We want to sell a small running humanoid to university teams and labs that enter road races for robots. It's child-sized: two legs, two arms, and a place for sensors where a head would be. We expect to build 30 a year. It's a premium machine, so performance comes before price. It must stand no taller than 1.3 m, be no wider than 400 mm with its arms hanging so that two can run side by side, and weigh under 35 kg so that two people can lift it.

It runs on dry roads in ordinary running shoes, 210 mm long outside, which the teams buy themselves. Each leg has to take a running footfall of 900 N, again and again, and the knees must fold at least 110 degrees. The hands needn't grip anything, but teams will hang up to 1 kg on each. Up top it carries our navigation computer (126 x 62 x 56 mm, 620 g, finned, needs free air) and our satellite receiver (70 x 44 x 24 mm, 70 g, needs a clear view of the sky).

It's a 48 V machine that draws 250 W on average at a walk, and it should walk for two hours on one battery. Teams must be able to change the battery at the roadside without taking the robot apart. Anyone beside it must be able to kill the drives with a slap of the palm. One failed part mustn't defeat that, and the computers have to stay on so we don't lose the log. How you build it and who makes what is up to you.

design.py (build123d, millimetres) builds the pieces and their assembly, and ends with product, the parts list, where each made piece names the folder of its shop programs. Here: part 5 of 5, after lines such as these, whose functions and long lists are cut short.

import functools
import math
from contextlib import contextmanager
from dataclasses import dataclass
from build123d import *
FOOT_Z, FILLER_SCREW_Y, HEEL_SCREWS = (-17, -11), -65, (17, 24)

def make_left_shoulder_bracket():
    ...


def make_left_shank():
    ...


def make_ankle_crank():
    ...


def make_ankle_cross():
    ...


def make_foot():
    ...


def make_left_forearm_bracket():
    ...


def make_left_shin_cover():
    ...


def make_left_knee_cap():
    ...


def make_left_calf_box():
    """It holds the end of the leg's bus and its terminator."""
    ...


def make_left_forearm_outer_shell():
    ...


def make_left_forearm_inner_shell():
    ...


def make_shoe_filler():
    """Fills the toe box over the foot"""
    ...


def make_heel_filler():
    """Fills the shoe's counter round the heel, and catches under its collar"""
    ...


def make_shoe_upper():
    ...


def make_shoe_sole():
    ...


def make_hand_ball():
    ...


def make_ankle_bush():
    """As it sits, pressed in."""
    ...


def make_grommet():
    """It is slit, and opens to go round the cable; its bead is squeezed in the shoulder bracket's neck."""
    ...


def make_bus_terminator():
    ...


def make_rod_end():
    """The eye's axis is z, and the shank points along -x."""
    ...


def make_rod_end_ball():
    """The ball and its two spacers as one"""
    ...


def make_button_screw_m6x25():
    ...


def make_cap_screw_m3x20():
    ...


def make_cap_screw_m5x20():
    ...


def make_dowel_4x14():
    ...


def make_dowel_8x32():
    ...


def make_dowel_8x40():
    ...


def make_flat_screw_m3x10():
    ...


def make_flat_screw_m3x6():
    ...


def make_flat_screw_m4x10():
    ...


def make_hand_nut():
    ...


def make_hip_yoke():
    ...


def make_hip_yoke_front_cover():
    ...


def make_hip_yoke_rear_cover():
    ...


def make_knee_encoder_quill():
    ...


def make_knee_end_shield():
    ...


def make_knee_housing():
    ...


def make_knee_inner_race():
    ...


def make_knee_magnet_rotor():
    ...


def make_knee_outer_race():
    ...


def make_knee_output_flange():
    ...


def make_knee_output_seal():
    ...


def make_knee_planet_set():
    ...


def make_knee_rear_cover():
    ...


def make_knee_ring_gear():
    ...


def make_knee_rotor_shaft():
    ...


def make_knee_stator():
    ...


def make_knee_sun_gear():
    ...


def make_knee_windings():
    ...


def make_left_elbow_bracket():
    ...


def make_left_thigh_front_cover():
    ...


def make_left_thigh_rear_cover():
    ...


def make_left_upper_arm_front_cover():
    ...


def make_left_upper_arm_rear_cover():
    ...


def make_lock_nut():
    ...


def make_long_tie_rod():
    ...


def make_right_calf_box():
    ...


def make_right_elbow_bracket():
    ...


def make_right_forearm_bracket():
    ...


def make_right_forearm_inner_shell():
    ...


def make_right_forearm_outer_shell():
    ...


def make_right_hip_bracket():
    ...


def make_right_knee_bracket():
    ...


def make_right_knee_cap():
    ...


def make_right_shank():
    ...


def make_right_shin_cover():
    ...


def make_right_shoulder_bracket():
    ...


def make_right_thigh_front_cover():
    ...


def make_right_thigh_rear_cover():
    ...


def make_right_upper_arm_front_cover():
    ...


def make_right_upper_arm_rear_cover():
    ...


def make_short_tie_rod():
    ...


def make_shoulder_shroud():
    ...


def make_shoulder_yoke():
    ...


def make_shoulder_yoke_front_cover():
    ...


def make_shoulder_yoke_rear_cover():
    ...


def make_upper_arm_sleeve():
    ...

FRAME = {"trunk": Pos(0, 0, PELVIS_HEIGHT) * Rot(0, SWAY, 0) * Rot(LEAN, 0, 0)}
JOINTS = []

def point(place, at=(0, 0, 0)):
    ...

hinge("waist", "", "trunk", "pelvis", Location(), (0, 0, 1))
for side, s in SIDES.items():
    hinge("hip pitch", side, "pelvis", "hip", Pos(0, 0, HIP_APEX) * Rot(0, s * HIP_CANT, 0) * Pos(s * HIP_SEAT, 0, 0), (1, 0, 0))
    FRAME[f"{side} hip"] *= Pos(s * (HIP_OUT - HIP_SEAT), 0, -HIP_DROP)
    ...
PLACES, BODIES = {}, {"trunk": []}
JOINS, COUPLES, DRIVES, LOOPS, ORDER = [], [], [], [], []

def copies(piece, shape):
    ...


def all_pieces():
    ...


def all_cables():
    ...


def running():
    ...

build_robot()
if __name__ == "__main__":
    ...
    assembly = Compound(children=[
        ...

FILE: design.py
        *copies("Knee housing", make_knee_housing()),  # Knee housing
        *copies("Knee rotor shaft", make_knee_rotor_shaft()),  # Knee rotor shaft
        *copies("Knee stator", make_knee_stator()),  # Knee stator
        *copies("Knee windings", make_knee_windings()),  # Knee windings
        *copies("Knee magnet rotor", make_knee_magnet_rotor()),  # Knee magnet rotor
        *copies("Knee end shield", make_knee_end_shield()),  # Knee end shield
        *copies("Knee ring gear", make_knee_ring_gear()),  # Knee ring gear
        *copies("Knee sun gear", make_knee_sun_gear()),  # Knee sun gear
        *copies("Knee planet set", make_knee_planet_set()),  # Knee planet set
        *copies("Knee outer race", make_knee_outer_race()),  # Knee outer race
        *copies("Knee inner race", make_knee_inner_race()),  # Knee inner race
        *copies("Knee output flange", make_knee_output_flange()),  # Knee output flange
        *copies("Dowel 4x14", make_dowel_4x14()),  # Dowel 4x14
        *copies("Knee output seal", make_knee_output_seal()),  # Knee output seal
        *copies("Knee encoder quill", make_knee_encoder_quill()),  # Knee encoder quill
        *copies("Knee rear cover", make_knee_rear_cover()),  # Knee rear cover
        *copies("Flat screw M4x10", make_flat_screw_m4x10()),  # Flat screw M4x10
        *copies("Left thigh front cover", make_left_thigh_front_cover()),  # Left thigh front cover
        *copies("Flat screw M3x6", make_flat_screw_m3x6()),  # Flat screw M3x6
        *copies("Left thigh rear cover", make_left_thigh_rear_cover()),  # Left thigh rear cover
        *copies("Grommet", make_grommet()),  # Grommet
        *copies("Hip yoke", make_hip_yoke()),  # Hip yoke
        *copies("Left shank", make_left_shank()),  # Left shank
        *copies("Ankle crank", make_ankle_crank()),  # Ankle crank
        *copies("Left shin cover", make_left_shin_cover()),  # Left shin cover
        *copies("Left calf box", make_left_calf_box()),  # Left calf box
        *copies("Bus terminator", make_bus_terminator()),  # Bus terminator
        *copies("Ankle bush", make_ankle_bush()),  # Ankle bush
        *copies("Foot", make_foot()),  # Foot
        *copies("Ankle cross", make_ankle_cross()),  # Ankle cross
        *copies("Dowel 8x40", make_dowel_8x40()),  # Dowel 8x40
        *copies("Shoe filler", make_shoe_filler()),  # Shoe filler
        *copies("Heel filler", make_heel_filler()),  # Heel filler
        *copies("Dowel 8x32", make_dowel_8x32()),  # Dowel 8x32
        *copies("Short tie rod", make_short_tie_rod()),  # Short tie rod
        *copies("Lock nut", make_lock_nut()),  # Lock nut
        *copies("Rod end", make_rod_end()),  # Rod end
        *copies("Rod end ball", make_rod_end_ball()),  # Rod end ball
        *copies("Button screw M6x25", make_button_screw_m6x25()),  # Button screw M6x25
        *copies("Long tie rod", make_long_tie_rod()),  # Long tie rod
        *copies("Shoe sole", make_shoe_sole()),  # Shoe sole
        *copies("Shoe upper", make_shoe_upper()),  # Shoe upper
        *copies("Cap screw M5x20", make_cap_screw_m5x20()),  # Cap screw M5x20
        *copies("Left knee cap", make_left_knee_cap()),  # Left knee cap
        *copies("Flat screw M3x10", make_flat_screw_m3x10()),  # Flat screw M3x10
        *copies("Hip yoke front cover", make_hip_yoke_front_cover()),  # Hip yoke front cover
        *copies("Hip yoke rear cover", make_hip_yoke_rear_cover()),  # Hip yoke rear cover
        *copies("Right hip bracket", make_right_hip_bracket()),  # Right hip bracket
        *copies("Right knee bracket", make_right_knee_bracket()),  # Right knee bracket
        *copies("Right thigh front cover", make_right_thigh_front_cover()),  # Right thigh front cover
        *copies("Right thigh rear cover", make_right_thigh_rear_cover()),  # Right thigh rear cover
        *copies("Right shank", make_right_shank()),  # Right shank
        *copies("Right shin cover", make_right_shin_cover()),  # Right shin cover
        *copies("Right calf box", make_right_calf_box()),  # Right calf box
        *copies("Right knee cap", make_right_knee_cap()),  # Right knee cap
        *copies("Left shoulder bracket", make_left_shoulder_bracket()),  # Left shoulder bracket
        *copies("Shoulder shroud", make_shoulder_shroud()),  # Shoulder shroud
        *copies("Upper arm sleeve", make_upper_arm_sleeve()),  # Upper arm sleeve
        *copies("Left elbow bracket", make_left_elbow_bracket()),  # Left elbow bracket
        *copies("Left upper arm front cover", make_left_upper_arm_front_cover()),  # Left upper arm front cover
        *copies("Left upper arm rear cover", make_left_upper_arm_rear_cover()),  # Left upper arm rear cover
        *copies("Shoulder yoke", make_shoulder_yoke()),  # Shoulder yoke
        *copies("Cap screw M3x20", make_cap_screw_m3x20()),  # Cap screw M3x20
        *copies("Left forearm bracket", make_left_forearm_bracket()),  # Left forearm bracket
        *copies("Left forearm outer shell", make_left_forearm_outer_shell()),  # Left forearm outer shell
        *copies("Hand nut", make_hand_nut()),  # Hand nut
        *copies("Left forearm inner shell", make_left_forearm_inner_shell()),  # Left forearm inner shell
        *copies("Hand ball", make_hand_ball()),  # Hand ball
        *copies("Shoulder yoke front cover", make_shoulder_yoke_front_cover()),  # Shoulder yoke front cover
        *copies("Shoulder yoke rear cover", make_shoulder_yoke_rear_cover()),  # Shoulder yoke rear cover
        *copies("Right shoulder bracket", make_right_shoulder_bracket()),  # Right shoulder bracket
        *copies("Right elbow bracket", make_right_elbow_bracket()),  # Right elbow bracket
        *copies("Right upper arm front cover", make_right_upper_arm_front_cover()),  # Right upper arm front cover
        *copies("Right upper arm rear cover", make_right_upper_arm_rear_cover()),  # Right upper arm rear cover
        *copies("Right forearm bracket", make_right_forearm_bracket()),  # Right forearm bracket
        *copies("Right forearm outer shell", make_right_forearm_outer_shell()),  # Right forearm outer shell
        *copies("Right forearm inner shell", make_right_forearm_inner_shell()),  # Right forearm inner shell
    ])
    product = {
        "name": "Running humanoid robot",
        "yearly": 30,  # a racing build, made in small lots
        "pieces": all_pieces(),
        "bodies": BODIES,
        "joins": JOINS,
        "joints": JOINTS,
        "loops": LOOPS,
        "couples": COUPLES,
        "drives": DRIVES,  # the ankle's two axes are driven together, through its two cranks; the controller keeps the limbs apart within the ranges
        "tools": [{"on": f"Hand ball-{k + 1}", "at": point(PLACES["Hand ball"][k]), "payload_kg": 1} for k in (0, 1)],  # the balls can't grip; a load hung on them, estimated
        "balances": True,
        # 48 V, 10.5 Ah, 100 A peak: the battery feeds the power board through an XT90 plug and a 60 A fuse (two wires of 10 mm2). At a walk the drives take 155 W and the rest 95 W: 2 hours.
        # 48 V drive rail, 3.2 A mean at a walk, 12 A at a run, 90 A peak: two solid-state switches in series, each opened by its own contact in either stop button and by the main switch,
        #   and each read back by the bridge board. Two PTC limiters precharge the rail, and a timer shuts them off after 0.4 s;
        #   from 57 V a chopper puts braking energy into the two brake resistors. The drives wake limp.
        #   Each leg has a cable of 10 with a 4 mm2 pair for hips and knee (30 A fuse, XT60), a 1.5 mm2 pair for the ankle (15 A fuse, XT30) and a CAN pair. The junction behind the waist parts it into
        #   hip pitch (2.5 mm2) and the chain hip roll, hip yaw, knee (2.5 mm2); the ankle's pair runs on to the upper and lower ankle actuator, and the CAN pair alone to the terminator in the calf box.
        #   The waist has its own cable (15 A fuse, 1.5 mm2). Each arm's chain (10 A fuse, 1 mm2 and a CAN pair): shoulder pitch, shoulder roll, twist, elbow.
        #   The chains are spliced in the plugs' hoods: a socket (30 A peak) feeds one motor, and the knee has two. Each motor's three phases and its thermistor are soldered into
        #   its own driver board (peak 9, 30 and 40 A by diameter), which carries both its encoder chips. There are no brakes.
        # 12 V, 2 x 5 A: the power board's two converters, which the main switch starts and both stop buttons leave on, feed the GPU module, the motion and navigation computers and the two fans.
        # 5 V, 0.5 A: the motion computer's USB feeds the bridge board, which has the three CAN buses (each leg, and arms with waist), the inertial unit and the receiver. The speaker hangs on the motion computer.
        "cables": all_cables(),
        "order": ORDER,
        "show": running(),
        "spec": {"grams": 30000, "volts": 48, "watts": 250, "run_hours": 2, "loads": [{"on": "Foot-1", "newtons": 900, "way": [0, 0, 1], "at": point(FRAME["left foot"], (0, 0, FOOT_Z[0]))}]},
    }
